We make servo drives and sell them through dealers to builders and rebuilders of machine tools. We need a brushless servo motor for feed axes, to run with the drives and cables that our dealers already stock.

1. Torque: 70 N m continuously at standstill, 43 N m (9 kW) continuously at 2,000 rpm, 230 N m peak. Rotor inertia: 0.016 kg m² at most.
2. Drive: 400 V mains, DC link 540 to 750 V, 40 A continuous and 140 A peak. It must be told when the winding is too hot.
3. Feedback: the drive supplies 8 V and reads sine, cosine and data through a 12-pole M23 plug.
4. Power plug: 46 mm three-start bayonet with four large and four small contacts. Its cable leaves to the right, seen from the shaft end.
5. Mounting: 190 mm square flange, spigot 130 j6 x 3.5 mm, four 14 mm holes on a 215 mm circle and four M10 threads on 165 mm. Flange face run-out to the shaft: 0.1 mm at most.
6. Shaft end: plain, 32 k6 x 60 mm, shoulder level with the flange face, M10 centre hole to DIN 332-D.
7. Shaft load: 2,500 N across the middle of the shaft end and 300 N along it. Bearings last 15,000 hours at that load and 2,000 rpm.
8. Room, without mating plugs: 410 mm behind the flange face, 210 mm wide, 180 mm above the shaft axis.
9. Mass: 55 kg at most. It is fitted by hoist and must hang level.
10. Surroundings: coolant mist and oil, IP65, air up to 40 °C. There is no coolant or compressed air at the axis.
11. The machine holds its own axes, so we need no holding brake.
12. A dealer can change the shaft seal and the position sensor without taking the rotor out.
13. Volume: 3,000 a year. This is a premium product: life and accuracy come before price, but price still counts.

# The design

**What the torque asks of a 190 mm flange**

The flange limits the diameter, so torque has to come from length. I take a stator bore of 97 mm and a core 210 mm long. At 70 N m the pull on the bore is 70 / (2π x 0.0485² x 0.21) = 23 kN/m², which is reasonable for a motor without forced cooling.

A shorter, fatter rotor is the alternative. A 110 mm bore gives the same pull in 163 mm, but its inertia comes to about 0.018 kg m², over the limit, and it takes 6.5 mm from the depth of the slots. With the 97 mm bore, the core has 0.0077, the magnets 0.0036 and the shaft, end parts, band and bearing rings 0.0024, together 0.014 kg m².

**A winding that suits the drive**

Eight poles and 36 slots give 72 cogging steps a turn; 48 slots would give 48 larger ones. The two halves of the rotor core stand 2.5° apart, half a cogging step, to cancel most of what remains.

Eighteen equal coils each span five slots. Each has nine turns of nine 1.0 mm wires, and six in series make a phase. I estimate 2.1 N m per ampere, so 70 N m takes 33 A. The peak should take about 125 A as the iron saturates. At 2,000 rpm the motor generates 2.1 x 209.4 / √3 = 254 V between lines, against 540 / √2 = 382 V from the lowest DC link. The winding's inductive drop comes on top and has to be worked out.

Three 150 °C thermistors in series, one on a coil of each phase, warn the drive.

**Shedding 480 W without a fan**

Each phase has 54 turns of about 0.7 m in 7.07 mm² of copper, or 0.13 ohm hot. At standstill that makes 3 x 33² x 0.13 = 425 W. In the worst position one phase makes two thirds of it, and how hot that phase gets is still to be calculated. At 43 N m the copper falls to 160 W, but iron, seals and bearings add an estimated 320 W.

A fan would have only 41 mm of the permitted length and would draw in coolant mist. I use a finned aluminium housing and let the machine's flange take its share. At an estimated 7 W/K the housing rises 480 / 7 = 69 K, to 109 °C in 40 °C air. The winding should rise 90 K on average, within class F's 105 K.

The housing is extruded 6063, sawn, bored and milled. A die casting 270 mm long with 1° of draft would lose 4.7 mm a side, more than half of the 8 mm wall. The corner channels leave room for the mounting bolts.

The stator is shrunk in with 0.3 mm of interference, 0.23 mm at its loosest. At 110 °C, 0.054 mm is left. That puts 22 MPa in the 8 mm wall and 2 MPa on the core, which holds about 2,000 N m at a friction of 0.1. Against the 230 N m peak, no pin is needed. Cold, the tightest fit of 0.39 mm puts 159 MPa in the wall, near the 170 MPa at which 6063-T6 may yield, so the stress round its openings must be worked out.

**Holding the magnets**

Forty-eight NdFeB magnets are glued between small ribs on the rotor core. A 0.4 mm glass-fibre band backs up the glue and leaves 0.6 mm to the stator. Shrunk rings cover the band's edges.

The core is shrunk on the shaft, and a tab on every sheet engages a keyway. If the tabs carried the whole peak, they would see 230 / 0.024 = 9,600 N over 400 mm², or 24 MPa.

**Bearings in a housing that outgrows its shaft**

The bearing centres are 262 mm apart, and the side load acts 54.5 mm in front of the first. That bearing carries 2,500 x 316.5 / 262 = 3,020 N, or 3,090 N with its share of the rotor's weight. A 6308, rated at about 41 kN, gives 19,000 hours at 2,000 rpm. The 300 N along the shaft and the spring's 210 N are 0.17 of that load, too little to count. A 6208 would give less than 10,000.

The front bearing is held both ways. Between the bearings the hot aluminium grows about 0.2 mm more than the steel, so the rear 6306 floats against a wave spring.

The C45 shaft is most stressed at the root of its 32 mm end: 23 MPa in bending and 36 MPa in torsion, 66 MPa combined. Even tripled for notches, that is 198 MPa, below the 250 MPa or so that C45 bears in endless reversal.

**Keeping shaft movement out of the encoder**

The encoder is a bought optical unit, clamped on the shaft by its hollow hub. Bolting its body straight to the shield would force every run-out through its own small bearings. A 0.3 mm spring-steel flexure holds the body against turning and gives way in the other directions. At an estimated 70 N/mm, 0.05 mm of run-out loads the encoder with 3.5 N.

**Cables to the side, coolant outside**

The connector box stands above the rear end winding, so the leads rise straight into it. Its joint slopes at 42°. With the cap off, the earth screw and the back of the power socket are both open to hand and tool. The earth lug is clamped on the bare housing, not on the box.

O-rings of 2 mm in 1.6 mm grooves close both shield joints and the cover. Gaskets with the same squeeze close the box. The shaft has an FKM lip seal. The front bearing's retainer screws start outside the sealed space, so they seal under their heads.

**Processes for 3,000 a year**

Shields, encoder cover, box and cap are A380 die castings, because their pockets, bosses and screw seats would otherwise all be milled. Only seats, joints and holes are machined, from 0.5 mm of stock. One die stamps both core sheets, the rotor's from the middle of the stator's. The shaft is turned and ground.

**Assembly and service**

The wound stator drops into the housing at 160 °C from the rear, down to a shoulder. The rotor, complete with front bearing and flange, goes in from the front. Rear shield, encoder, cover and connector box follow. The encoder then stores the angle at which the stator happens to sit.

The seal pulls out forwards once the motor is off the machine. The encoder comes off behind its cover after one nut, four screws and a plug. A new one must have its angle stored again with a drive.

**Check against the brief**

- Continuous torque, 70 and 43 N m: to be tested, since both rest on the 7 W/K estimate. 70 N m at 2,000 rpm is for short times only.
- Peak of 230 N m within 140 A: to be tested; 125 A estimated.
- Inertia: met, 0.014 of 0.016 kg m².
- Drive's 40 A continuous: met by calculation, 33 A. Its voltage: not shown until the inductive drop joins the 254 V.
- Overheat signal, both plugs (12-pole M23, 46 mm bayonet with 4 + 4) and cable direction: met. Pin order and data format are yet to be compared with the dealers' cables and drives.
- Flange, spigot, holes and shaft end: met, drawn to the brief's sizes.
- Flange run-out of 0.1 mm: to be tested. Play in the two shield joints can shift the bearings by 0.08 mm over 262 mm, which is 0.06 mm across the flange. Little is left for the bearings' fits and machining: the bearings' play in their H7 seats can take 0.03 mm. Squareness must be added up, and the registers need less play if the sum passes 0.1 mm.
- Bearing life: met for fatigue, 19,000 hours against 15,000. Grease life at this heat is to be tested.
- Room, 410 x 210 x 180 mm: met. The feedback socket ends 369 mm behind the flange face, the width is 190.2 mm over the rating plate, and the box reaches 160 mm above the axis.
- Mass: met by calculation, about 47 of 55 kg (stator 24, rotor 13.6, housing 5.6, the rest 3.6).
- Hanging level: to be tested. Two M8 eye seats lie diagonally across the estimated centre of mass.
- IP65: to be tested.
- No brake: met; two small power-plug contacts stay free.
- Seal and sensor service: met, with the angle to be stored again.
- Price: not costed. Five casting dies and a lamination die are a large outlay at this volume.

The weakest point is heat. The encoder is rated to 115 °C and the housing may reach 109 °C, which is also too hot to touch. Before release the housing needs a hot-surface warning, and the manual must tell the machine's builder to guard it against touch without shutting the air off from its fins. The model still lacks both the warning and this instruction. The 7 W/K and the encoder's temperature have to be tested.

design.py (build123d, millimetres) builds the pieces and their assembly, and ends with product, the parts list, where each made piece names the folder of its shop programs. Its other words: bodies: what moves as one, the first standing still; joins: how the copies of a body hold; joints: a tree, each at 0 in the pose drawn; cables: drawn only; order: each copy with the way it comes from, and how far; show: about six seconds of the product at work; stands: false if it is held, hung or bolted down; mounted: what a wall, door or bench holds; part_of: the larger machine; in_place: wound, tied or threaded where it sits; yearly: how many are made in a year; spec: the ratings, loads, sizes and flows of such a product; drives: what moves each axis; tools: tool points with their payload; tolerances: datums, sizes and fits that matter, by piece. Part 1 of 2:

FILE: design.py
"""Self-cooled permanent-magnet servo motor: 190 mm flange, 8 poles, 36 slots, 70 N m at standstill, 43 N m (9 kW) at 2000 rpm, optical encoder, no brake."""
import functools
import math

from build123d import *


# Pieces on the axis have z along it, from the flange face to the rear, and y up.
AXIS_HEIGHT = 95
STOCK = 0.5  # on the machined faces of the die castings
DRAFT, CORE_DRAFT = 1.5, 3
TAP_DRILL = {3: 2.5, 4: 3.3, 5: 4.2, 6: 5, 8: 6.8, 10: 8.5}
PITCH = {3: 0.5, 4: 0.7, 5: 0.8, 6: 1, 8: 1.25, 10: 1.5}
CLEARANCE = {3: 3.4, 4: 4.5, 5: 5.5, 6: 6.6}

# Flange: IEC 60072 spigot 130 j6 with M10 on 165, and through holes on 215
FLANGE, FLANGE_T, FLANGE_CORNER = 190, 18, 19
SPIGOT_D, SPIGOT_H = 130, 3.5
BOLT_CIRCLE, BOLT_D = 215, 14
TAPPED_CIRCLE, TAPPED_M, TAPPED_DEPTH, TAPPED_DRILLED, TAPPED_MOUTH = 165, 10, 12.5, 15.5, 11
DISH_RIM_R, DISH_R, DISH_Z = 62, 54, 5
JAW_PAD_W, JAW_PAD_R = 20, 60
SEAL_BOSS_R, SEAL_BOSS_FOOT_R, SEAL_BOSS_Z = 28.5, 32, 1
POCKET_R, POCKET_DEPTH, POCKET_CORNER, POCKET_BLEND = (65.6, 85), 12, 2.5, 1.5
RIB_W, RIB_BOSS_D, RIB_BOSS_R = 4, 9, 74.5
SCREW_AT, SCREW_SEAT = (78, 57), 10.5
SCREW_POCKET = [(89, 66, 3), (70.3, 66, 7.6), (70.3, 53, 5), (77.5, 48.5, 6), (84, 34.5, 2.5), (89, 34.5, 2.5)]
BACK_CORES = [  # radius, angle (mirrored about the diagonals), size along and across the radius, depth
    (89.7, 0, 4, 68, 12.5), (RIB_BOSS_R, 0, 4.5, 5, 12.5), (94, 45, 6.5, 10.5, 12.5), (72.3, 45, 5, 5.5, 12.5), (113.4, 39, 5.5, 6, 12.5),
    (88.5, 38, 5, 6, 5.5), (91.4, 30.2, 3.4, 3.6, 4.5), (91, 24.3, 5, 6, 5)]
SHIELD_SCREW_M, SHIELD_SCREW_L, SHIELD_TAP, SHIELD_DRILLED = 6, 20, 14.5, 18
FRONT_REGISTER_D, REAR_REGISTER_D, REGISTER_L = 167, 172, 6
SHIELD_PLAY, COVER_PLAY = 0.04, 0.12  # the shields' registers centre the bearings, the cover's only seals
ORING_CORD, ORING_GROOVE_W, ORING_GROOVE_DEPTH = 2, 2.7, 1.6
DOWEL_D, DOWEL_HOLE, DOWEL_L, DOWEL_IN, DOWEL_AT = 4, 4.2, 10, 6, (79, -46)  # a dowel only clocks its shield

# Housing
HOUSING, HOUSING_END = 188, 288
CHANNEL_AT, CHANNEL_R = 63, 12
GROOVES = [(35, 41.5, 4), (45.5, 51.5, 7), (54.5, 60.5, 7)]  # from, to, depth
EXTRUDED_BORE = 165
# Seats for two DIN 580 M8 lifting eyes, on a line through the centre of mass, so that the motor hangs level
FRONT_EYE = (-82, 80)
REAR_EYE = (82, 228)  # in the left channel
EYE_M, EYE_TAP, EYE_DRILLED, EYE_MOUTH, EYE_SEAT_D = 8, 15, 18, 9.5, 21
PLATE_SIZE, PLATE_T, PLATE_Z = (80, 44), 1.2, 75

# Shaft: DIN 748 end 32 k6 x 60 with centre hole DIN 332-D M10
SHAFT_D, SHAFT_L, SHAFT_ROOT_R = 32.01, 60, 1
CENTRE_M, CENTRE_CONE_D, CENTRE_TAP, CENTRE_DRILLED = 10, 14.9, 24, 30
SEAL = (40, 52, 7)  # DIN 3760
SEAL_Z, SEAL_TRACK_D = 1.5, 39.9  # within the seal's 40 h11; the bearing passes over the track without touching it
FRONT_BEARING, FRONT_BEARING_Z = (40, 90, 23), 13  # 6308, located
REAR_BEARING, REAR_BEARING_Z = (30, 72, 19), 277  # 6306, floating
BEARING_GRIP, BEARING_SLIP = 0.012, 0.02  # k6 on the shaft, H7 in the shields
FRONT_CLIP, REAR_CLIP = (37.5, 45.5, 1.75, 6, 2.5), (28.6, 35, 1.5, 5, 2)  # groove, outside, thickness, lug, hole, to DIN 471
CLIP_PLAY = 0.1
FRONT_ABUTMENT_D, REAR_ABUTMENT_D, COLLAR_D, COLLAR_Z, CORE_SEAT_D = 49, 37, 56, 42, 50
ENCODER_SEAT_D, ENCODER_Z, NUT_M, NUT_PITCH, SHAFT_END = 12, 306, 10, 1, 345
RETAINER_CIRCLE, RETAINER_WELL_D = 100, 6
RETAINER_M, RETAINER_SCREW_L, RETAINER_WELL = 3, 25, 9.5  # the heads lie deep in their wells, and are reached from the flange face
RETAINER_D, RETAINER_BORE, RETAINER_T, RETAINER_CORED = 109, 79, 4, 14
RETAINER_NIP = 0.15  # the bearing stands proud of its boss, so that the retainer squeezes its outer ring

# Stator
SHEET, STACK_Z, STACK_L = 0.5, 52, 210
SHEETS = round(STACK_L / SHEET)
STATOR_D, STATOR_BORE, STATOR_GRIP = 172, 97, 0.3  # at the loose end of its bands the housing grips up to 140 C, and carries 2000 N m at 110 C
SLOTS, TOOTH_W, SLOT_MOUTH, SLOT_TIP_R, SLOT_NECK_R, SLOT_FLOOR_R, SLOT_CORNER = 36, 4.8, 2.6, 49.5, 50.5, 75, 1.2
SEAMS, SEAM_DEPTH = 6, 1.5
LINER_T, LINER_OVER, LINER_TIP_R = 0.3, 3, 49.9  # the liner runs up under the tooth tips
WEDGE_TOP_R, WEDGE_LEG_R, WEDGE_LEG_T, WEDGE_PLAY = 50.7, 54, 0.5, 0.05  # the wedge lies inside the liner and laps it by 4
COIL_SPAN, HEAD_R, HEAD_T, HEAD_RISE, HEAD_H, HEAD_CORNER, CORD_D = 5, (61, 74.75), 5.2, 8, 22, 16, 1
HEAD_OVER, HEAD_LEGS = 3, (14, 38)  # degrees: an end turn passes its slots by the first, and is free of its legs between the others
WAIST_Z, WAISTS = (4.2, 5.8), ((60, 10.5, 9.4), (73, 10, 9.8))  # radius, depth and width of a coil's sides on their way from slot to end turn
SEPARATOR_T, SEPARATOR_LAP, SEPARATOR_FOLD = 0.25, 3, 4
SENSOR_ARC, SENSOR_T, SENSOR_H, SENSOR_RISE = (39, 48), 3, 4, 10

# Rotor
CORE_D, CORE_GRIP = 85.9, 0.06
KEYWAY_W, KEYWAY_DEPTH, TAB_W, TAB_H = 5, 2.5, 4.8, 2
POLES, MAGNET_RINGS, MAGNET_T, MAGNET_L, MAGNET_ARC, GLUE_LINE = 8, 6, 4.5, 34.7, 39, 0.05
POLE_RIB_W, POLE_RIB_H, SKEW = 4.3, 1, 2.5  # the core's halves stand half a cogging period apart
BAND_T, BAND_OVER = 0.4, 6
END_PLATE_T, LIP_D, LIP_BORE, LIP_L = 6, 92.6, 87, 3
RING_D, RING_L, RING_WEB, RING_GRIP = 96, 6, 1, 0.09
TIE_CIRCLE, TIE_M, TIE_HOLE, TIE_L = 70, 4, 4.3, 232

# Rear shield, encoder and cover
REAR_D, REAR_T, EARS, EAR_R = 184, 9.5, (168, 125), 6
WEB_Z, WEB_T, SHAFT_HOLE_D = 299, 4, 33
COVER_SEAT_Z, COVER_REGISTER_D, COVER_CIRCLE, COVER_M, COVER_TAP, COVER_DRILLED = 308, 124, 146, 4, 8, 10
COVER_D, COVER_END, COVER_WALL, COVER_FLANGE_T = 134, 351, 3, 5
PAD_PITCH, PAD_Z, FLEXURE_M, PAD_TAP, PAD_DRILLED = (80, 14), 312, 3, 6.5, 8
FLEXURE_T, FLEXURE_BEND_R, FLEXURE_SPAN, FLEXURE_WINDOW, FLEXURE_CORNERS = 0.3, 1.2, (68, 62), 52, (10, 19)
FLEXURE_H, FLEXURE_LEG_W, FLEXURE_TOE, ENCODER_PITCH = 8, 24, 4.5, (14, 46)
ENCODER_D, ENCODER_L, ENCODER_FOOT, HUB_D, HUB_L, PLUG_AT = 58, 23, 1, 18, 30, (-34, 324)
FEEDBACK_Y, FEEDBACK_HOLE, FEEDBACK_FLANGE, FEEDBACK_PITCH, FEEDBACK_M, FEEDBACK_PAD = 42, 19, 28, 22.6, 3, 4  # M23 flange socket
FEEDBACK_SEAL_D, FEEDBACK_TAP, FEEDBACK_DRILLED, FEEDBACK_BOSS = 24, 6.3, 7.3, 9.5

# Connector box: x to the right, y to the rear, z up from the housing's top face
BOX_Y, BOX_W, BOX_WALL, BOX_END_WALL, BOX_FLOOR = 258.5, 47, 4, 5, 5
BOX_LEFT, BOX_FOOT_RIGHT, BOX_RIGHT, BOX_TOP, BOX_THROAT, BOX_EDGE_R = -25, 24, 45, 66, 24, 1.2
JOINT_ANGLE, JOINT_AT = 42, (2, 27.5)  # the sloping joint, through the cap's screws
BARREL_D, BARREL_Z, BARREL_END, BARREL_BORE, SOCKET_SEAT_D, SOCKET_SEAT_L = 46, 41, 60, 37, 40, 12
SOCKET_L, SOCKET_GRIP, CONTACT_CIRCLE, SIGNAL_CIRCLE = 17, 0.1, 20, 28
SOCKET_KEY_D, SOCKET_KEY_L = 3, 3  # clocks the socket in the barrel
CAP_BAND, CAP_LEFT, CAP_SHOULDER, CAP_CREST, CAP_TOP, HOOD_W, HOOD_DRAFT, CAP_WALL = 8.5, -23.5, 54, -12, 64.5, 38, 5, 3
CAP_SCREW_Y, CAP_M, CAP_TAP, CAP_DRILLED, SCALLOP_D = 19, 3, 8.4, 9.5, 7
CAP_BOSS, CAP_BOSS_AT = 16, (4, 21.5)
FOOT_SCREWS, FOOT_M, FOOT_TAP, FOOT_DRILLED = (30, 28), 4, 6.6, 7.8
EARTH_AT, EARTH_M, EARTH_SCREW_L, LUG_REACH, EARTH_WINDOW = (-5, -6.5), 5, 10, 10, (22, 12)  # the lug lies on the bare housing, in a window of the box's floor
LEAD_SLOT, LEAD_Y, SLEEVE_WALL, SLEEVE_COLLAR, SLEEVE_L = (24, 10), 9.5, 1, 1.5, 8
GASKET_W, GASKET_T, GASKET_GROOVE_W, GASKET_GROOVE_DEPTH = 2, 2, 3, 1.6  # squeezed by 0.4 between milled faces when metal meets metal

STANDING = (Align.CENTER, Align.CENTER, Align.MIN)
STACK_END = STACK_Z + STACK_L
SLOT_PITCH = 360 / SLOTS
HEAD_ARC = (-HEAD_OVER, COIL_SPAN * SLOT_PITCH + HEAD_OVER)
MAGNET_PITCH = STACK_L / MAGNET_RINGS
MAGNET_R = CORE_D / 2 + GLUE_LINE + MAGNET_T
RETAINER_Z = FRONT_BEARING_Z + FRONT_BEARING[2]
FRONT_BOSS_Z = RETAINER_Z - RETAINER_NIP
SPRING_Z = REAR_BEARING_Z + REAR_BEARING[2]
FRONT_BEARING_MIDDLE, REAR_BEARING_MIDDLE = (FRONT_BEARING_Z + RETAINER_Z) / 2, (REAR_BEARING_Z + SPRING_Z) / 2
REAR_FACE = HOUSING_END + REAR_T
FRONT_SCREWS = [(sx * a, sy * b) for a, b in (SCREW_AT, SCREW_AT[::-1]) for sx in (1, -1) for sy in (1, -1)]
REAR_SCREWS = FRONT_SCREWS[:4]
BOX_SCREWS = [(sx * FOOT_SCREWS[0] / 2, sy * FOOT_SCREWS[1] / 2) for sx in (1, -1) for sy in (1, -1)]
PAD_SCREWS, ENCODER_SCREWS = ([(sx * x / 2, sy * y / 2) for sx in (1, -1) for sy in (1, -1)] for x, y in (PAD_PITCH, ENCODER_PITCH))
FEEDBACK_SCREWS = [(sx * FEEDBACK_PITCH / 2, FEEDBACK_Y + sy * FEEDBACK_PITCH / 2) for sx in (1, -1) for sy in (1, -1)]
FRONT_GROOVE_Z = FLANGE_T + REGISTER_L / 2 - 0.4
REAR_GROOVE_Z = HOUSING_END - REGISTER_L / 2 + 0.4
COVER_GROOVE_Z = COVER_SEAT_Z + REGISTER_L / 2 - 0.4
JOINT = Plane((JOINT_AT[0], 0, JOINT_AT[1]), x_dir=Vector(1, 0, 0).rotate(Axis.Y, -JOINT_ANGLE), z_dir=Vector(0, 0, 1).rotate(Axis.Y, -JOINT_ANGLE))


def polar(radius, angle):
    return radius * math.cos(math.radians(angle)), radius * math.sin(math.radians(angle))


def circle_of(diameter, count, start=0):
    return [polar(diameter / 2, start + k * 360 / count) for k in range(count)]


def lean(height, angle=CORE_DRAFT):
    return height * math.tan(math.radians(angle))


def rounded_outline(points):
    """A face from (x, y) or (x, y, corner radius)."""
    with BuildSketch() as outline:
        with BuildLine():
            FilletPolyline(*[p[:2] for p in points], radius=[p[2] if len(p) == 3 else 0 for p in points], close=True)
        make_face()
    return outline.sketch


def half_section(points):
    """The face to revolve about z, from (radius, z) or (radius, z, corner radius)."""
    return Plane.XZ * rounded_outline(points)


def band_along(corners, width):
    """A closed strip whose middle line has those rounded corners."""
    middle = rounded_outline(corners)
    return offset(middle, width / 2, mode=Mode.PRIVATE) - offset(middle, -width / 2, mode=Mode.PRIVATE)


def radial_rectangle(angle, radius, z, width, height):
    """A section in the plane through the axis at that angle."""
    return Plane((*polar(radius, angle), z), x_dir=(*polar(1, angle), 0), z_dir=(*polar(1, angle - 90), 0)) * Face.make_rect(width, height)


def tapped_hole(size, tapped, drilled, flat=False):
    """A blind thread below z = 0, with the tap drill's hole and point under it."""
    r = TAP_DRILL[size] / 2
    with BuildPart() as hole:
        revolve(half_section([(0, 0), (size / 2, 0), (size / 2, -tapped), (r, -tapped), (r, -drilled), (0, -drilled - (0 if flat else lean(r, 20)))]), Axis.Z)
    return hole.part


def spigot_section(diameter, play, root, way, groove_z):
    """From the root to the tip of a register with its O-ring groove and lead-in."""
    r, half = (diameter - play) / 2, way * ORING_GROOVE_W / 2
    floor, tip = diameter / 2 - ORING_GROOVE_DEPTH, root + way * REGISTER_L
    return [(r, root), (r, groove_z - half), (floor, groove_z - half), (floor, groove_z + half), (r, groove_z + half), (r, tip - way * 0.6), (r - 0.6, tip)]


def facing_front(z):
    return Plane((0, 0, z), x_dir=(1, 0, 0), z_dir=(0, 0, -1))


# ---------------------------------------------------------------- housing

def housing_corners():
    """The extruded outline as (x, y, corner radius): on each side a flat panel between two groups of fins, and a channel at each corner."""
    h = HOUSING / 2
    half = [p for a, b, depth in GROOVES for p in ((a, h, 0.6), (a, h - depth, 1.5), (b, h - depth, 1.5), (b, h, 0.6))] + [(CHANNEL_AT, h, 0.6)]
    side = [(CHANNEL_AT, CHANNEL_AT, CHANNEL_R), *half[::-1], *[(-x, y, r) for x, y, r in half]]
    return [(c * x - s * y, s * x + c * y, r) for c, s in ((1, 0), (0, 1), (-1, 0), (0, -1)) for x, y, r in side]


HOUSING_BORE = [(FRONT_REGISTER_D / 2 + 0.6, FLANGE_T), (FRONT_REGISTER_D / 2, FLANGE_T + 1), (FRONT_REGISTER_D / 2, STACK_Z), (STATOR_D / 2, STACK_Z),
                (STATOR_D / 2, HOUSING_END - 1), (STATOR_D / 2 + 0.6, HOUSING_END)]
HOUSING_TOP = Plane((0, HOUSING / 2, BOX_Y), x_dir=(-1, 0, 0), z_dir=(0, 1, 0))


def make_housing():
    with BuildPart() as housing:
        extrude(Plane.XY.offset(FLANGE_T) * rounded_outline(housing_corners()), HOUSING_END - FLANGE_T, dir=(0, 0, 1))
        revolve(half_section([(0, FLANGE_T), *HOUSING_BORE, (0, HOUSING_END)]), Axis.Z, mode=Mode.SUBTRACT)
        for face, screws, dowel in ((facing_front(FLANGE_T), FRONT_SCREWS, (DOWEL_AT[0], -DOWEL_AT[1])), (Plane.XY.offset(HOUSING_END), REAR_SCREWS, DOWEL_AT)):
            with Locations(face):
                with Locations(*screws):
                    add(tapped_hole(SHIELD_SCREW_M, SHIELD_TAP, SHIELD_DRILLED), mode=Mode.SUBTRACT)
                with Locations(dowel):
                    Cylinder(DOWEL_D / 2, 2 * (DOWEL_IN + 1), mode=Mode.SUBTRACT)
        with Locations(HOUSING_TOP):
            with Locations(*BOX_SCREWS):
                add(tapped_hole(FOOT_M, FOOT_TAP, FOOT_DRILLED), mode=Mode.SUBTRACT)
            with Locations(EARTH_AT):  # tapped through the wall, inside the gasket
                Hole(EARTH_M / 2, EARTH_SCREW_L)
        for grow, depth in ((0, 14), (2 * SLEEVE_WALL, SLEEVE_COLLAR)):  # way for the leads, and the seat of its sleeve
            with BuildSketch(HOUSING_TOP):
                with Locations((0, LEAD_Y)):
                    SlotOverall(LEAD_SLOT[0] + grow, LEAD_SLOT[1] + grow)
            extrude(amount=-depth, mode=Mode.SUBTRACT)
        with Locations(*[Plane((x, CHANNEL_AT, z), z_dir=(0, 1, 0)) for x, z in (FRONT_EYE, REAR_EYE)]):
            Cylinder(EYE_SEAT_D / 2, CHANNEL_R, align=STANDING, mode=Mode.SUBTRACT)  # spot face, level with the channel's floor
            add(tapped_hole(EYE_M, EYE_TAP, EYE_DRILLED), mode=Mode.SUBTRACT)
            CounterSinkHole(EYE_M / 2, EYE_MOUTH / 2, EYE_TAP, 90)
    return housing.part


def make_rating_plate():
    with BuildPart() as plate:
        with BuildSketch():
            RectangleRounded(*PLATE_SIZE, 2)
        extrude(amount=PLATE_T)
    return plate.part


# ---------------------------------------------------------------- front shield

SEAL_FLOOR = SEAL_Z + SEAL[2]
SEAL_STOP_R, RELIEF_Z, DISH_BACK = 24.5, 10.5, 8
SEAL_SECTION = [(SEAL_STOP_R, RELIEF_Z), (SEAL_STOP_R, SEAL_FLOOR), (SEAL[1] / 2, SEAL_FLOOR), (SEAL[1] / 2, SEAL_BOSS_Z + 0.5), (SEAL[1] / 2 + 0.5, SEAL_BOSS_Z), (SEAL_BOSS_FOOT_R, SEAL_BOSS_Z)]
SPIGOT_SECTION = [(DISH_R, -SPIGOT_H), (SPIGOT_D / 2 - 0.7, -SPIGOT_H), (SPIGOT_D / 2, 0.7 - SPIGOT_H), (SPIGOT_D / 2, 0)]
FRONT_SEAT_R = (FRONT_BEARING[1] + BEARING_SLIP) / 2
FRONT_SEAT_SECTION = [(RETAINER_BORE / 2, RELIEF_Z), (RETAINER_BORE / 2, FRONT_BEARING_Z), (FRONT_SEAT_R, FRONT_BEARING_Z), (FRONT_SEAT_R, FRONT_BOSS_Z - 0.6), (FRONT_SEAT_R + 0.6, FRONT_BOSS_Z)]
FRONT_SPIGOT_SECTION = spigot_section(FRONT_REGISTER_D, SHIELD_PLAY, FLANGE_T, 1, FRONT_GROOVE_Z)


def flange_pockets():
    """The cored pockets of the flange face: eight between its ribs, and eight that take the housing screws."""
    with BuildSketch() as ring:
        Circle(POCKET_R[1])
        Circle(POCKET_R[0], mode=Mode.SUBTRACT)
        with PolarLocations(RIB_BOSS_R, 4):
            Rectangle(30, RIB_W, mode=Mode.SUBTRACT)
            Circle(RIB_BOSS_D / 2, mode=Mode.SUBTRACT)
        with PolarLocations(0, 4, 45):
            Polygon((64, -1), (88, -14), (88, 14), (64, 1), align=None, mode=Mode.SUBTRACT)
        fillet(ring.vertices(), POCKET_CORNER)
    with BuildSketch() as corners:
        with PolarLocations(0, 4):
            add(rounded_outline(SCREW_POCKET))
            add(rounded_outline([(x, -y, r) for x, y, r in SCREW_POCKET]))
    return (ring.sketch, POCKET_DEPTH), (corners.sketch, SCREW_SEAT)


def back_cores():
    """The heavy places of the flange are cored from behind."""
    with BuildPart() as cores:
        for radius, angle, along, across, depth in BACK_CORES:
            with BuildSketch(Plane.XY.offset(FLANGE_T + STOCK)):
                for start in {angle, -angle % 90}:
                    with PolarLocations(radius, 4, start):
                        SlotOverall(across, along, rotation=90)
            extrude(amount=-depth, taper=2)
    return cores.part


@functools.cache
def front_shield_casting():
    face, back, top = -STOCK, FLANGE_T + STOCK, FRONT_BOSS_Z + STOCK
    register_r, register_top = FRONT_REGISTER_D / 2 + STOCK, FLANGE_T + REGISTER_L + STOCK
    seat_r = FRONT_SEAT_R - STOCK
    with BuildPart() as casting:
        with BuildSketch(Plane.XY.offset(back)) as plate:
            Rectangle(FLANGE, FLANGE)
            chamfer(plate.vertices(), FLANGE_CORNER)
            fillet(plate.vertices(), 4)
        extrude(amount=face - back, taper=DRAFT)
        with BuildSketch():
            Circle(POCKET_R[0] - 0.1)
        extrude(amount=2 * back, both=True, mode=Mode.SUBTRACT)
        revolve(half_section([  # spigot, dish, seal boss and bearing boss, cored out from behind
            (SEAL_STOP_R - STOCK, SEAL_FLOOR - STOCK), (SEAL[1] / 2 - STOCK - 0.4, SEAL_FLOOR - STOCK), (SEAL[1] / 2 - STOCK, SEAL_BOSS_Z - STOCK), (SEAL_BOSS_R - STOCK, SEAL_BOSS_Z - STOCK),
            (SEAL_BOSS_FOOT_R, DISH_Z, 4), (DISH_R, DISH_Z, 2), (DISH_RIM_R + STOCK, -SPIGOT_H - STOCK), (SPIGOT_D / 2 + 0.3, -SPIGOT_H - STOCK),
            (POCKET_R[0] - 0.1, face), (POCKET_R[0] - 0.1, back), (62, back, 1.5), (61.5, DISH_BACK, 2), (52, DISH_BACK, 2), (50.5, top), (seat_r, top),
            (seat_r - lean(top - FRONT_BEARING_Z, 1), FRONT_BEARING_Z + STOCK), (RETAINER_BORE / 2 - STOCK, FRONT_BEARING_Z + STOCK),
            (RETAINER_BORE / 2 - STOCK - 0.2, RELIEF_Z + STOCK), (SEAL_STOP_R - STOCK + 0.2, RELIEF_Z + STOCK)]), Axis.Z)
        revolve(half_section([(79.4, back), (79.8, register_top), (register_r - 0.2, register_top), (register_r, back)]), Axis.Z)
        for pockets, depth in flange_pockets():
            with BuildPart(mode=Mode.SUBTRACT) as cores:
                extrude(facing_front(face) * pockets, face - depth, taper=CORE_DRAFT)
                fillet(cores.edges().group_by(Axis.Z)[-1], POCKET_BLEND)
        with BuildSketch(Plane.XY.offset(DISH_BACK - 1)):  # bosses for the retainer screws
            with PolarLocations(RETAINER_CIRCLE / 2, 4):
                Circle(5)
        extrude(amount=top - DISH_BACK + 1, taper=DRAFT)
        with BuildSketch(Plane.XY.offset(DISH_BACK - 1)):  # ribs round the bearing boss
            with PolarLocations(56, 8, 22.5):
                Rectangle(14, RIB_W)
        extrude(amount=FLANGE_T - DISH_BACK, taper=CORE_DRAFT)
        with BuildSketch(Plane.XY.offset(DISH_Z)):  # three pads for the chuck's jaws
            with PolarLocations(JAW_PAD_R - 5, 3, -90):
                RectangleRounded(9, JAW_PAD_W - 1, 1)
        extrude(amount=-10, taper=-CORE_DRAFT, mode=Mode.SUBTRACT)
        with Locations(*[(x, y, face) for x, y in circle_of(BOLT_CIRCLE, 4, 45)]):
            Cone(BOLT_D / 2 - 0.4, BOLT_D / 2 - 1, back - face, align=STANDING, mode=Mode.SUBTRACT)
        with Locations(*[(x, y, face) for x, y in circle_of(TAPPED_CIRCLE, 4, 45)]):
            Cone(3.9, 3.2, TAPPED_DRILLED, align=STANDING, mode=Mode.SUBTRACT)
        with Locations(*[(x, y, DISH_Z) for x, y in circle_of(RETAINER_CIRCLE, 4)]):
            Cone(2.6, 2.1, RETAINER_WELL - STOCK, align=STANDING, mode=Mode.SUBTRACT)
        with Locations(*[(x, y, top - RETAINER_CORED) for x, y in circle_of(RETAINER_CIRCLE, 4)]):
            Cone(1.45, 1.9, RETAINER_CORED, align=STANDING, mode=Mode.SUBTRACT)
        with Locations(*[(x, y, SCREW_SEAT) for x, y in FRONT_SCREWS]):
            Cone(3, 2.5, back - SCREW_SEAT, align=STANDING, mode=Mode.SUBTRACT)
        add(back_cores(), mode=Mode.SUBTRACT)
    return casting.part


def make_front_shield():
    with BuildPart() as shield:
        add(front_shield_casting())
        revolve(half_section([(0, RELIEF_Z), *SEAL_SECTION, *SPIGOT_SECTION, (FLANGE, 0), (FLANGE, -10), (0, -10)]), Axis.Z, mode=Mode.SUBTRACT)
        revolve(half_section([(0, RELIEF_Z), *FRONT_SEAT_SECTION, (60, FRONT_BOSS_Z), (60, 40), (0, 40)]), Axis.Z, mode=Mode.SUBTRACT)
        revolve(half_section([(FLANGE, FLANGE_T), *FRONT_SPIGOT_SECTION, (75, FLANGE_T + REGISTER_L), (75, 30), (FLANGE, 30)]), Axis.Z, mode=Mode.SUBTRACT)
        with Locations(facing_front(0)):
            with PolarLocations(BOLT_CIRCLE / 2, 4, 45):
                Hole(BOLT_D / 2, FLANGE_T)
            with PolarLocations(TAPPED_CIRCLE / 2, 4, 45):
                add(tapped_hole(TAPPED_M, TAPPED_DEPTH, TAPPED_DRILLED, flat=True), mode=Mode.SUBTRACT)
                CounterSinkHole(TAPPED_M / 2, TAPPED_MOUTH / 2, TAPPED_DEPTH, 90)
            with Locations(*FRONT_SCREWS):
                Hole(CLEARANCE[SHIELD_SCREW_M] / 2, FLANGE_T)
            with PolarLocations(RETAINER_CIRCLE / 2, 4):
                CounterBoreHole(CLEARANCE[RETAINER_M] / 2, RETAINER_WELL_D / 2, DISH_Z + RETAINER_WELL, RETAINER_Z)
        with Locations((*DOWEL_AT, FLANGE_T)):
            Hole(DOWEL_HOLE / 2, DOWEL_L - DOWEL_IN + 1)
    return shield.part


def bearing_retainer_blank():
    with BuildPart() as blank:
        with BuildSketch():
            Circle(RETAINER_D / 2)
            Circle(RETAINER_BORE / 2, mode=Mode.SUBTRACT)
        extrude(amount=RETAINER_T)
    return blank.part


def make_bearing_retainer():
    with BuildPart() as retainer:
        add(bearing_retainer_blank())
        with PolarLocations(RETAINER_CIRCLE / 2, 4):
            Hole(RETAINER_M / 2, RETAINER_T)
    return retainer.part


# ---------------------------------------------------------------- rear shield and cover

REAR_SEAT_R = (REAR_BEARING[1] + BEARING_SLIP) / 2
REAR_BOSS_Z = REAR_BEARING_Z - 1
REAR_SEAT_SECTION = [(SHAFT_HOLE_D / 2, WEB_Z + WEB_T), (SHAFT_HOLE_D / 2, WEB_Z), (REAR_SEAT_R, WEB_Z), (REAR_SEAT_R, REAR_BOSS_Z + 0.8), (REAR_SEAT_R + 0.8, REAR_BOSS_Z)]
REAR_SPIGOT_SECTION = spigot_section(REAR_REGISTER_D, SHIELD_PLAY, HOUSING_END, -1, REAR_GROOVE_Z)
COVER_SPIGOT_SECTION = spigot_section(COVER_REGISTER_D, COVER_PLAY, COVER_SEAT_Z, 1, COVER_GROOVE_Z)


@functools.cache
def rear_shield_casting():
    face, web, seat = HOUSING_END - STOCK, WEB_Z + WEB_T, COVER_SEAT_Z + STOCK
    register_r, tip = REAR_REGISTER_D / 2 + STOCK, HOUSING_END - REGISTER_L - STOCK
    cover_r, cover_tip = COVER_REGISTER_D / 2 + STOCK, seat + REGISTER_L
    seat_r = REAR_SEAT_R - STOCK
    with BuildPart() as casting:
        with BuildSketch(Plane.XY.offset(face)) as rim:
            Circle(REAR_D / 2)
            RectangleRounded(*EARS, EAR_R)
            fillet([v for v in rim.vertices() if abs(math.hypot(v.X, v.Y) - REAR_D / 2) < 0.01], 10)
        extrude(amount=REAR_FACE - face, taper=DRAFT)
        with BuildSketch():
            Circle(register_r - 1)
        extrude(amount=REAR_FACE, mode=Mode.SUBTRACT)
        revolve(half_section([  # register, dished web, bearing boss and the cover's seat
            (register_r, face), (register_r - 0.2, tip), (register_r - 4.5, tip), (register_r - 5.5, WEB_Z, 3), (42.5, WEB_Z, 2), (41, REAR_BOSS_Z - STOCK), (seat_r, REAR_BOSS_Z - STOCK),
            (seat_r - 0.4, WEB_Z - STOCK), (SHAFT_HOLE_D / 2 - STOCK, WEB_Z - STOCK), (SHAFT_HOLE_D / 2 - STOCK - 0.2, web), (57, web, 2), (57.8, cover_tip),
            (cover_r - 0.2, cover_tip), (cover_r, seat), (COVER_D / 2 - 0.5, seat), (COVER_D / 2, web, 1.5), (register_r - 0.5, web, 3), (register_r, REAR_FACE)]), Axis.Z)
        with BuildSketch(Plane.XY.offset(WEB_Z + 1)):  # ribs round the bearing boss
            with PolarLocations(44.5, 8, 22.5):
                Rectangle(11, RIB_W + 1)
        extrude(amount=-14, taper=CORE_DRAFT)
        for amount in (seat - web + 1, -6.5):  # bosses for the cover's screws
            with BuildSketch(Plane.XY.offset(web - 1)):
                with PolarLocations(COVER_CIRCLE / 2, 4, 45):
                    Circle(4.5)
            extrude(amount=amount, taper=CORE_DRAFT)
        with Locations(*[(x, y, seat - 8) for x, y in circle_of(COVER_CIRCLE, 4, 45)]):
            Cone(1.1, 1.45, 8, align=STANDING, mode=Mode.SUBTRACT)
        with BuildSketch(Plane.XY.offset(web - 1)):  # pads for the flexure
            with Locations(*PAD_SCREWS):
                Circle(4.5)
        extrude(amount=PAD_Z + STOCK - web + 1, taper=CORE_DRAFT)
    return casting.part


def make_rear_shield():
    with BuildPart() as shield:
        add(rear_shield_casting())
        revolve(half_section([(0, WEB_Z + WEB_T), *REAR_SEAT_SECTION, (45, REAR_BOSS_Z), (45, 270), (0, 270)]), Axis.Z, mode=Mode.SUBTRACT)
        revolve(half_section([(HOUSING, HOUSING_END), *REAR_SPIGOT_SECTION, (75, HOUSING_END - REGISTER_L), (75, 270), (HOUSING, 270)]), Axis.Z, mode=Mode.SUBTRACT)
        revolve(half_section([(HOUSING, COVER_SEAT_Z), *COVER_SPIGOT_SECTION, (50, COVER_SEAT_Z + REGISTER_L), (50, PAD_Z), (0, PAD_Z), (0, 320), (HOUSING, 320)]), Axis.Z, mode=Mode.SUBTRACT)
        with Locations(*[(x, y, REAR_FACE) for x, y in REAR_SCREWS]):
            Hole(CLEARANCE[SHIELD_SCREW_M] / 2, REAR_T)
        with Locations((*DOWEL_AT, HOUSING_END)):
            Cylinder(DOWEL_HOLE / 2, 2 * (DOWEL_L - DOWEL_IN + 1), mode=Mode.SUBTRACT)
        with Locations(*[(x, y, COVER_SEAT_Z) for x, y in circle_of(COVER_CIRCLE, 4, 45)]):
            add(tapped_hole(COVER_M, COVER_TAP, COVER_DRILLED), mode=Mode.SUBTRACT)
        with Locations(*[(x, y, PAD_Z) for x, y in PAD_SCREWS]):
            add(tapped_hole(FLEXURE_M, PAD_TAP, PAD_DRILLED), mode=Mode.SUBTRACT)
    return shield.part


COVER_BORE_SECTION = [(COVER_REGISTER_D / 2, COVER_SEAT_Z + REGISTER_L + 1), (COVER_REGISTER_D / 2, COVER_SEAT_Z + 1), (COVER_REGISTER_D / 2 + 0.6, COVER_SEAT_Z)]


@functools.cache
def encoder_cover_casting():
    face, flange, end = COVER_SEAT_Z - STOCK, COVER_SEAT_Z + COVER_FLANGE_T, COVER_END - 1
    mouth, narrow = COVER_REGISTER_D / 2 - STOCK, lean(end - face, DRAFT)
    with BuildPart() as casting:
        with BuildSketch(Plane.XY.offset(face)) as ears:
            Circle(COVER_D / 2)
            with PolarLocations(COVER_CIRCLE / 2 - 6, 4, 45):
                SlotOverall(24, 12)
            fillet([v for v in ears.vertices() if abs(math.hypot(v.X, v.Y) - COVER_D / 2) < 0.01 and abs(v.Y) > 1], 4)
        extrude(amount=flange - face, taper=DRAFT)
        revolve(half_section([(0, face), (mouth + COVER_WALL + 0.7, face), (mouth + COVER_WALL + 0.7 - narrow, end, 5), (0, end)]), Axis.Z)
        revolve(half_section([(0, face), (mouth, face), (mouth - narrow, end - COVER_WALL, 2), (0, end - COVER_WALL)]), Axis.Z, mode=Mode.SUBTRACT)
        with BuildSketch(Plane.XY.offset(end - 1)):  # pad for the feedback socket
            with Locations((0, FEEDBACK_Y)):
                RectangleRounded(FEEDBACK_FLANGE + 2, FEEDBACK_FLANGE + 2, 3.5)
        extrude(amount=COVER_END + STOCK - end + 1, taper=CORE_DRAFT)
        with BuildSketch(Plane.XY.offset(end - 1)):  # bosses that keep its screws' holes blind
            with Locations(*FEEDBACK_SCREWS):
                Circle(FEEDBACK_M + 0.4)
        extrude(amount=COVER_END - FEEDBACK_BOSS - end + 1, taper=CORE_DRAFT)
        with Locations((0, FEEDBACK_Y, COVER_END - FEEDBACK_PAD)):  # the socket's hole is cored down to a web that carries the gate
            Cone(FEEDBACK_HOLE / 2 - STOCK, FEEDBACK_HOLE / 2 - 1, FEEDBACK_PAD - 2, align=STANDING, mode=Mode.SUBTRACT)
    return casting.part


def make_encoder_cover():
    with BuildPart() as cover:
        add(encoder_cover_casting())
        revolve(half_section([(0, COVER_BORE_SECTION[0][1]), *COVER_BORE_SECTION, (90, COVER_SEAT_Z), (90, 300), (0, 300)]), Axis.Z, mode=Mode.SUBTRACT)
        split(bisect_by=Plane.XY.offset(COVER_END), keep=Keep.BOTTOM)
        with Locations(*[(x, y, COVER_SEAT_Z) for x, y in circle_of(COVER_CIRCLE, 4, 45)]):
            Hole(CLEARANCE[COVER_M] / 2, COVER_FLANGE_T)
        with Locations((0, FEEDBACK_Y, COVER_END)):
            CounterBoreHole(FEEDBACK_HOLE / 2, FEEDBACK_SEAL_D / 2, ORING_GROOVE_DEPTH, FEEDBACK_PAD)
        with Locations(*[(x, y, COVER_END) for x, y in FEEDBACK_SCREWS]):
            add(tapped_hole(FEEDBACK_M, FEEDBACK_TAP, FEEDBACK_DRILLED), mode=Mode.SUBTRACT)
    return cover.part


FLEXURE_FRAME = [span - 2 * (FLEXURE_BEND_R + FLEXURE_T) for span in FLEXURE_SPAN]


def flexure_frame():
    with BuildSketch() as frame:
        RectangleRounded(*FLEXURE_FRAME, FLEXURE_CORNERS[0])
        RectangleRounded(FLEXURE_WINDOW, FLEXURE_WINDOW, FLEXURE_CORNERS[1], mode=Mode.SUBTRACT)
    return frame.sketch


def flexure_leg(span, pitch):
    """The section of a leg that rises from the frame's edge, and whose foot turns out or in to its screws."""
    t, inner, outer = FLEXURE_T, FLEXURE_BEND_R, FLEXURE_BEND_R + FLEXURE_T
    root, x, out = FLEXURE_WINDOW / 2 + 1, span / 2, pitch > span
    toe, low, high = pitch / 2 + (FLEXURE_TOE if out else -FLEXURE_TOE), FLEXURE_H, FLEXURE_H + t
    foot = [(x, low, inner), (toe, low), (toe, high), (x - t, high, outer)] if out else [(x, high, outer), (toe, high), (toe, low), (x - t, low, inner)]
    return half_section([(root, 0), (x, 0, outer), *foot, (x - t, t, inner), (root, t)])


def make_encoder_flexure():
    """Stator coupling: two legs stand on the shield and give in x, two carry the encoder and give in y, and the frame gives along the axis.
    55 to 70 N/mm across the shaft, 4 N/mm along it and 440 N m/rad about it."""
    with BuildPart() as flexure:
        extrude(flexure_frame(), FLEXURE_T)
        for start, span, pitch in ((0, FLEXURE_SPAN[0], PAD_PITCH[0]), (90, FLEXURE_SPAN[1], ENCODER_PITCH[1])):
            leg = extrude(flexure_leg(span, pitch), FLEXURE_LEG_W / 2, both=True, mode=Mode.PRIVATE)
            with PolarLocations(0, 2, start):
                add(leg)
        with Locations(*[(x, y, FLEXURE_H) for x, y in PAD_SCREWS + ENCODER_SCREWS]):
            Hole(CLEARANCE[FLEXURE_M] / 2, FLEXURE_T)
    return flexure.part


# ---------------------------------------------------------------- connector box

def both_sides(corners):
    return corners + [(x, -y, r) for x, y, r in corners[::-1]]


# The gaskets' middle lines as (x, y, corner radius). The foot's passes outside its screws, the cap's inside
FOOT_TRACK = both_sides([(20.8, 20.2, 3), (-22.2, 20.2, 3)])
CAP_TRACK_X, CAP_TRACK_Y, CAP_DETOUR = (-32, 52.6), 21.1, 3.9
CAP_TRACK = both_sides([(CAP_TRACK_X[1], CAP_TRACK_Y, 2.5), (CAP_DETOUR, CAP_TRACK_Y, 1.8), (CAP_DETOUR, CAP_SCREW_Y - CAP_DETOUR, 3.5),
                        (-CAP_DETOUR, CAP_SCREW_Y - CAP_DETOUR, 3.5), (-CAP_DETOUR, CAP_TRACK_Y, 1.8), (CAP_TRACK_X[0], CAP_TRACK_Y, 2.5)])


def joint_height(x):
    return JOINT_AT[1] + lean(x - JOINT_AT[0], JOINT_ANGLE)


def side_view(points, width):
    """A prism across the box from (x, z) corners."""
    return extrude(half_section(points), width / 2, both=True, mode=Mode.PRIVATE)


def end_view(points):
    """A prism along the box from the (y, z) corners of one side."""
    return extrude(Plane.YZ * rounded_outline(points + [(-y, z) for y, z in points[::-1]]), 100, both=True, mode=Mode.PRIVATE)


@functools.cache
def box_room():
    """The room for the leads, open upward, less the bosses of the cap's screws."""
    left, right, inner = BOX_LEFT + BOX_END_WALL, BOX_RIGHT - BOX_END_WALL, BOX_W / 2 - BOX_WALL
    with BuildPart() as room:
        add(side_view([(left, BOX_FLOOR, 1), (BOX_FOOT_RIGHT - 4, BOX_FLOOR, 1), (BOX_FOOT_RIGHT - 3.4, BOX_THROAT + 2, 3), (right - 0.7, BARREL_Z + 1.5, 2),
                       (right + 0.3, 80), (left - 2, 80)], BOX_W))
        add(end_view([(inner - 0.6, 0), (inner + 0.6, 80)]), mode=Mode.INTERSECT)
        with BuildSketch():
            with Locations(CAP_BOSS_AT, (CAP_BOSS_AT[0], -CAP_BOSS_AT[1])):
                RectangleRounded(CAP_BOSS, CAP_BOSS, 4)
        extrude(amount=50, taper=1, mode=Mode.SUBTRACT)
    return room.part


@functools.cache
def barrel_core():
    with BuildPart() as core:
        with Locations(Plane.YZ.offset(BOX_FOOT_RIGHT - 5) * Pos(0, BARREL_Z)):
            Cone(BARREL_BORE / 2 - 1.1, BARREL_BORE / 2, BARREL_END + STOCK - BOX_FOOT_RIGHT + 5, align=STANDING)
    return core.part


@functools.cache
def connector_box_casting():
    foot, half = -STOCK, BOX_W / 2
    with BuildPart() as casting:
        add(side_view([(BOX_LEFT + 0.1, foot), (BOX_FOOT_RIGHT - 0.5, foot), (BOX_FOOT_RIGHT, BOX_THROAT, 4), (BOX_RIGHT, BARREL_Z), (BOX_RIGHT - 0.5, BOX_TOP - 1),
                       (BOX_LEFT - 1, BOX_TOP - 1)], BOX_W + 2))
        add(end_view([(half - lean(BARREL_Z - foot, 1), foot), (half, BARREL_Z), (half - lean(BOX_TOP - BARREL_Z, 1), BOX_TOP)]), mode=Mode.INTERSECT)
        fillet([e for e in casting.edges() if abs(e.center().Y) > half - 1 and foot + 1 < e.center().Z < BARREL_Z - 1], BOX_EDGE_R)
        with BuildSketch(Plane.YZ.offset(BOX_FOOT_RIGHT - 2)):
            with Locations((0, BARREL_Z)):
                Circle(BARREL_D / 2)
        extrude(amount=BARREL_END + STOCK - BOX_FOOT_RIGHT + 2)
        split(bisect_by=JOINT.offset(STOCK), keep=Keep.BOTTOM)
        add(box_room(), mode=Mode.SUBTRACT)
        add(barrel_core(), mode=Mode.SUBTRACT)
    return casting.part


def make_connector_box():
    mouth = Plane.YZ.offset(BARREL_END) * Pos(0, BARREL_Z)
    with BuildPart() as box:
        add(connector_box_casting())
        split(bisect_by=JOINT, keep=Keep.BOTTOM)
        split(bisect_by=Plane.XY, keep=Keep.TOP)
        extrude(band_along(FOOT_TRACK, GASKET_GROOVE_W), GASKET_GROOVE_DEPTH, dir=(0, 0, 1), mode=Mode.SUBTRACT)
        split(bisect_by=Plane.YZ.offset(BARREL_END), keep=Keep.BOTTOM)
        with Locations(mouth):
            CounterSinkHole(SOCKET_SEAT_D / 2, SOCKET_SEAT_D / 2 + 0.4, SOCKET_SEAT_L + 0.5, 90)
        with BuildSketch(mouth):  # notch for the socket's key
            with Locations((0, (SOCKET_KEY_D - SOCKET_SEAT_D) / 2)):
                SlotCenterToCenter(SOCKET_KEY_D, SOCKET_KEY_D, rotation=90)
        extrude(amount=-SOCKET_KEY_L, mode=Mode.SUBTRACT)
        with Locations(*BOX_SCREWS):
            Hole(CLEARANCE[FOOT_M] / 2, BOX_FLOOR)
        with BuildSketch():
            with Locations((0, LEAD_Y)):
                SlotOverall(*LEAD_SLOT)
            with Locations((0, EARTH_AT[1])):
                SlotOverall(*EARTH_WINDOW)
        extrude(amount=BOX_FLOOR + STOCK, mode=Mode.SUBTRACT)
        with Locations(JOINT):
            with Locations((0, CAP_SCREW_Y), (0, -CAP_SCREW_Y)):
                add(tapped_hole(CAP_M, CAP_TAP, CAP_DRILLED), mode=Mode.SUBTRACT)
    return box.part


def on_cap(x, z):
    """A point of the box's side view in the cap's own x and z: along the joint, and square to it."""
    p = JOINT.to_local_coords(Vector(x, 0, z))
    return p.X, p.Z


SHOULDER, CREST = on_cap(CAP_LEFT, CAP_SHOULDER), on_cap(CAP_CREST, CAP_TOP)
UPRIGHT, LEVEL = JOINT_ANGLE, JOINT_ANGLE - 90


def cap_slope(point, angle, height):
    """Where a face through that point, leaning by that angle, reaches a height above the cap's joint."""
    return point[0] + lean(height - point[1], angle), height


@functools.cache
def cap_room():
    """The room for the leads, less the walls of the two screw channels."""
    left, right, ridge = (SHOULDER[0] + 5, SHOULDER[1]), (CREST[0] - 5.5, CREST[1]), CREST[1] - CAP_WALL
    with BuildPart() as room:
        add(side_view([cap_slope(left, UPRIGHT, -1), cap_slope(right, LEVEL, -1), (*cap_slope(right, LEVEL, ridge), 2), (*cap_slope(left, UPRIGHT, ridge), 2)], BOX_W))
        add(end_view([(HOOD_W / 2 - CAP_WALL + lean(CAP_BAND, HOOD_DRAFT), -1), (HOOD_W / 2 - CAP_WALL - lean(40, HOOD_DRAFT), CAP_BAND + 40)]), mode=Mode.INTERSECT)
        with Locations((0, CAP_SCREW_Y, -1), (0, -CAP_SCREW_Y, -1)):
            Cone(SCALLOP_D / 2 + 3, SCALLOP_D / 2 + 4.5, 45, align=STANDING, mode=Mode.SUBTRACT)
    return room.part


@functools.cache
def box_cap_casting():
    low, high = on_cap(BOX_LEFT, joint_height(BOX_LEFT)), on_cap(BOX_RIGHT, BOX_TOP)
    toe, heel = cap_slope(low, UPRIGHT, 1), cap_slope(high, LEVEL, 1)
    with BuildPart() as casting:
        add(side_view([(toe[0] - 0.1, -STOCK), (heel[0] + 0.1, -STOCK), heel, cap_slope(high, LEVEL, CAP_BAND), cap_slope(low, UPRIGHT, CAP_BAND), toe], BOX_W + 2))
        add(end_view([(BOX_W / 2, -STOCK), (BOX_W / 2 - lean(CAP_BAND, DRAFT), CAP_BAND)]), mode=Mode.INTERSECT)
        fillet([e for e in casting.edges() if abs(e.center().Y) > BOX_W / 2 - 1 and e.center().Z > 1.5], BOX_EDGE_R)
        with BuildPart() as hood:
            add(side_view([cap_slope(SHOULDER, UPRIGHT, CAP_BAND), cap_slope(CREST, LEVEL, CAP_BAND), (*CREST, 2), (*SHOULDER, 2)], BOX_W))
            add(end_view([(HOOD_W / 2, CAP_BAND), (HOOD_W / 2 - lean(40, HOOD_DRAFT), CAP_BAND + 40)]), mode=Mode.INTERSECT)
            fillet([e for e in hood.edges() if abs(e.center().Y) > 1 and e.center().Z > CAP_BAND + 1], BOX_EDGE_R)
        add(cap_room(), mode=Mode.SUBTRACT)
        with Locations((0, CAP_SCREW_Y, CAP_BAND), (0, -CAP_SCREW_Y, CAP_BAND)):  # screw channels
            Cone(SCALLOP_D / 2, SCALLOP_D / 2 + lean(40, 1), 40, align=STANDING, mode=Mode.SUBTRACT)
    return casting.part


def make_box_cap():
    with BuildPart() as cap:
        add(box_cap_casting())
        split(bisect_by=Plane.XY, keep=Keep.TOP)
        extrude(band_along(CAP_TRACK, GASKET_GROOVE_W), GASKET_GROOVE_DEPTH, dir=(0, 0, 1), mode=Mode.SUBTRACT)
        with Locations((0, CAP_SCREW_Y), (0, -CAP_SCREW_Y)):
            Hole(CLEARANCE[CAP_M] / 2, CAP_BAND)
    return cap.part


def make_cap_gasket():
    with BuildPart() as gasket:
        extrude(band_along(CAP_TRACK, GASKET_W), GASKET_T, dir=(0, 0, 1))
    return gasket.part


def make_foot_gasket():
    with BuildPart() as gasket:
        extrude(band_along(FOOT_TRACK, GASKET_W), GASKET_T, dir=(0, 0, 1))
    return gasket.part


def make_lead_sleeve():  # lines the housing's wall and the box's floor, with its collar caught between them
    with BuildPart() as sleeve:
        for grow, top, bottom, mode in ((2 * SLEEVE_WALL, 0, -SLEEVE_COLLAR, Mode.ADD), (0, BOX_FLOOR, -SLEEVE_L, Mode.ADD), (-2 * SLEEVE_WALL, BOX_FLOOR, -SLEEVE_L, Mode.SUBTRACT)):
            with BuildSketch(Plane.XY.offset(top)):
                SlotOverall(LEAD_SLOT[0] + grow, LEAD_SLOT[1] + grow)
            extrude(amount=bottom - top, mode=mode)
    return sleeve.part


# ---------------------------------------------------------------- stator

def slot_half_width(radius):
    """The teeth have parallel flanks."""
    return lean(radius, SLOT_PITCH / 2) - TOOTH_W / 2 / math.cos(math.radians(SLOT_PITCH / 2))


def both_flanks(corners):
    return [(x, -y, *r) for x, y, *r in corners] + corners[::-1]


def slot_floor(inset):
    floor, corner = SLOT_FLOOR_R - inset, SLOT_CORNER - inset / 2
    return [(floor - corner, slot_half_width(floor - corner) - inset), (floor, slot_half_width(floor) - inset - corner)]

def slot_corners():
    return both_flanks([(STATOR_BORE / 2 - 1, SLOT_MOUTH / 2), (SLOT_TIP_R, SLOT_MOUTH / 2), (SLOT_NECK_R, slot_half_width(SLOT_NECK_R)), *slot_floor(0)])


def slot_lining(inset):
    """One flank from under the tooth's tip to the slot's neck, less a lining of that thickness."""
    neck = slot_half_width(SLOT_NECK_R)
    tip = SLOT_MOUTH / 2 + (neck - SLOT_MOUTH / 2) * (LINER_TIP_R - SLOT_TIP_R) / (SLOT_NECK_R - SLOT_TIP_R)
    return [(LINER_TIP_R, tip - inset), (SLOT_NECK_R, neck - inset)]


def on_flank(radius, inset):
    return radius, slot_half_width(radius) - inset


def wedge_hollow():
    return [on_flank(r, LINER_T + WEDGE_PLAY + WEDGE_LEG_T) for r in (WEDGE_TOP_R, WEDGE_LEG_R)]


def winding_room():
    """129 mm2 inside liner and wedge: 81 wires of 1.08 over the enamel fill 73% by their squares, and 49% with bare copper."""
    return rounded_outline(both_flanks([*wedge_hollow(), on_flank(WEDGE_LEG_R, LINER_T), *slot_floor(LINER_T)]))


def seam_corners():
    """A V groove in the rim, for one of the stack's weld seams."""
    return [(STATOR_D / 2 - SEAM_DEPTH, 0), (STATOR_D / 2 + 0.5, -SEAM_DEPTH - 0.5), (STATOR_D / 2 + 0.5, SEAM_DEPTH + 0.5)]


def wedge_corners():
    return both_flanks([*slot_lining(LINER_T + WEDGE_PLAY), on_flank(WEDGE_LEG_R, LINER_T + WEDGE_PLAY), *wedge_hollow()[::-1]])


def make_stator_lamination():
    with BuildPart() as lamination:
        with BuildSketch():
            Circle((STATOR_D + STATOR_GRIP) / 2)
            Circle(STATOR_BORE / 2, mode=Mode.SUBTRACT)
            with PolarLocations(0, SLOTS, SLOT_PITCH / 2):
                add(rounded_outline(slot_corners()), mode=Mode.SUBTRACT)
            with PolarLocations(0, SEAMS):
                add(rounded_outline(seam_corners()), mode=Mode.SUBTRACT)
        extrude(amount=SHEET)
    return lamination.part


def make_slot_liner():
    with BuildPart() as liner:
        with BuildSketch(Plane.XY.offset(-LINER_OVER)):
            for inset, mode in ((0, Mode.ADD), (LINER_T, Mode.SUBTRACT)):
                add(rounded_outline(both_flanks(slot_lining(inset) + slot_floor(inset))), mode=mode)
        extrude(amount=STACK_L + 2 * LINER_OVER)
    return liner.part


def make_slot_wedge():  # a channel as long as the liner
    with BuildPart() as wedge:
        with BuildSketch(Plane.XY.offset(-LINER_OVER)):
            add(rounded_outline(wedge_corners()))
        extrude(amount=STACK_L + 2 * LINER_OVER)
    return wedge.part


def head_radius(angle):
    """An end turn winds outward from its first slot to its second, so that it nests between its neighbours."""
    return HEAD_R[0] + (HEAD_R[1] - HEAD_R[0]) * angle / (COIL_SPAN * SLOT_PITCH)


def head_strip(first, last, inside, outside):
    """A strip along an end turn between two angles, and between two distances from its middle line."""
    turn = [first + (last - first) * k / 8 for k in range(9)]
    with BuildSketch() as strip:
        with BuildLine():
            inner, outer = (Spline(*[polar(head_radius(a) + side, a) for a in turn]) for side in (inside, outside))
            Line(inner @ 0, outer @ 0)
            Line(inner @ 1, outer @ 1)
        make_face()
    return strip.sketch


def make_coil():
    """Nine turns of nine 1.0 mm wires need 95 mm2; the end turn has 99 or more. It keeps 3 mm from earthed metal, and 2 mm from the next coils where no paper
    lies between. The wires, and their fan from slot to end turn, are one body"""
    half, turns = STACK_L / 2, (0, COIL_SPAN * SLOT_PITCH)
    slot_end = rounded_outline(both_flanks([on_flank(WEDGE_LEG_R, LINER_T), slot_floor(LINER_T)[0]]))
    with BuildPart() as coil:
        extrude(Plane.XY.offset(half + HEAD_RISE) * head_strip(*HEAD_ARC, -HEAD_T / 2, HEAD_T / 2), HEAD_H, dir=(0, 0, 1))
        fillet(coil.edges().group_by(Axis.Z)[-1].filter_by(GeomType.LINE), HEAD_CORNER)
        arch = rounded_outline([(0, 0), *[polar(STATOR_D / 2, a) for a in HEAD_LEGS]])
        extrude(Plane.XY.offset(half + HEAD_RISE) * arch, SEPARATOR_LAP, dir=(0, 0, 1), mode=Mode.SUBTRACT)
        for angle, leg, (r, depth, width) in zip(turns, coil.faces().group_by(Axis.Z)[0].sort_by(Axis.Y), WAISTS):
            waist = rounded_outline(both_flanks([(r - depth / 2, width / 2), (r + depth / 2, width / 2)]))
            extrude(Rot(0, 0, angle) * winding_room(), half + LINER_OVER, dir=(0, 0, 1))
            loft([Pos(0, 0, half + LINER_OVER) * Rot(0, 0, angle) * slot_end, *[Pos(0, 0, half + z) * Rot(0, 0, angle) * waist for z in WAIST_Z], leg], ruled=True)
        mirror(about=Plane.XY)
    return coil.part


def make_phase_separator(way):
    """Lies between an end turn and the next one inside it. It passes them by 3 mm below and at both ends, and is folded over the top; way is 1 at the rear."""
    first, flank = HEAD_ARC[0] + 2 * SLOT_PITCH - HEAD_OVER, -HEAD_T / 2
    with BuildPart() as separator:
        extrude(head_strip(first, HEAD_ARC[1] + HEAD_OVER, flank - SEPARATOR_T, flank), HEAD_H + SEPARATOR_T, dir=(0, 0, way))
        extrude(Plane.XY.offset(way * HEAD_H) * head_strip(first, HEAD_ARC[1], flank - SEPARATOR_T / 2, flank + SEPARATOR_FOLD), SEPARATOR_T, dir=(0, 0, way))
    return separator.part


def make_lacing():
    """One loop of cord round the end winding and its papers, through the gap between two slots."""
    gap = CORD_D / 2
    r0, r1 = head_radius(1.5 * SLOT_PITCH) - HEAD_T / 2 - 0.7 - gap, head_radius(3.5 * SLOT_PITCH) + HEAD_T / 2 + 0.7 + gap
    top = HEAD_H + SEPARATOR_T + gap
    with BuildPart() as loop:
        with BuildLine(Plane.XZ) as path:
            FilletPolyline((r0, -gap), (r1, -gap), (r1, top), (r0, top), radius=1, close=True)
        way = path.wire()
        with BuildSketch(Plane(way @ 0, z_dir=way % 0)):
            Circle(CORD_D / 2)
        sweep(path=way)
    return loop.part


def make_thermistor():
    """One bead of the triple sensor in its two insulating sleeves, bedded on an end turn."""
    with BuildPart() as sensor:
        extrude(head_strip(*SENSOR_ARC, HEAD_T / 2, HEAD_T / 2 + SENSOR_T), SENSOR_H, dir=(0, 0, 1))
        fillet(sensor.edges().filter_by(Axis.Z), 0.6)
    return sensor.part


# ---------------------------------------------------------------- rotor

CORE_Z, CORE_END = STACK_Z - END_PLATE_T, STACK_END + END_PLATE_T
NUT_Z = ENCODER_Z + HUB_L
FRONT_JOURNAL_D, REAR_JOURNAL_D, ENCODER_JOURNAL_D = FRONT_BEARING[0] + BEARING_GRIP, REAR_BEARING[0] + BEARING_GRIP, ENCODER_SEAT_D - 0.02
SHAFT_STEPS = [  # diameter, end, chamfer at the step's free edge
    (SHAFT_D, 0, 1.5), (SEAL_TRACK_D, FRONT_BEARING_Z, 1), (FRONT_JOURNAL_D, RETAINER_Z, 0.5), (FRONT_ABUTMENT_D, COLLAR_Z, 0.5), (COLLAR_D, CORE_Z, 0.5), (CORE_SEAT_D + CORE_GRIP, CORE_END + 2, 1),
    (REAR_ABUTMENT_D, REAR_BEARING_Z, 0.5), (REAR_JOURNAL_D, ENCODER_Z, 1), (ENCODER_JOURNAL_D, NUT_Z - 2, 0.5), (NUT_M, SHAFT_END, 0.7)]
SHAFT_GROOVES = [  # diameter, from, to: two retaining rings and the thread's relief
    (FRONT_CLIP[0], FRONT_BEARING_Z - FRONT_CLIP[2] - CLIP_PLAY, FRONT_BEARING_Z), (REAR_CLIP[0], SPRING_Z, SPRING_Z + REAR_CLIP[2] + CLIP_PLAY), (8.4, NUT_Z - 2, NUT_Z)]
REAR_CENTRE_D = 4
KEYWAY_Z = (STACK_Z - KEYWAY_W / 2, CORE_END + 2 + KEYWAY_W)  # open at the rear


def shaft_section():
    """The outline from the drive end to the rear; each step is chamfered on the side away from the collar, and the drive end's root is rounded."""
    points, start = [], -SHAFT_L
    for d, end, c in SHAFT_STEPS:
        r = d / 2
        if end > CORE_Z:
            points += [(r, start), (r, end - c), (r - c, end)]
        else:
            face = [] if points and points[-1][0] > r - c else [(r - c, start)]
            points += [*face, (r, start + c), (r, end, SHAFT_ROOT_R) if d == SHAFT_D else (r, end)]
        start = end
    return points
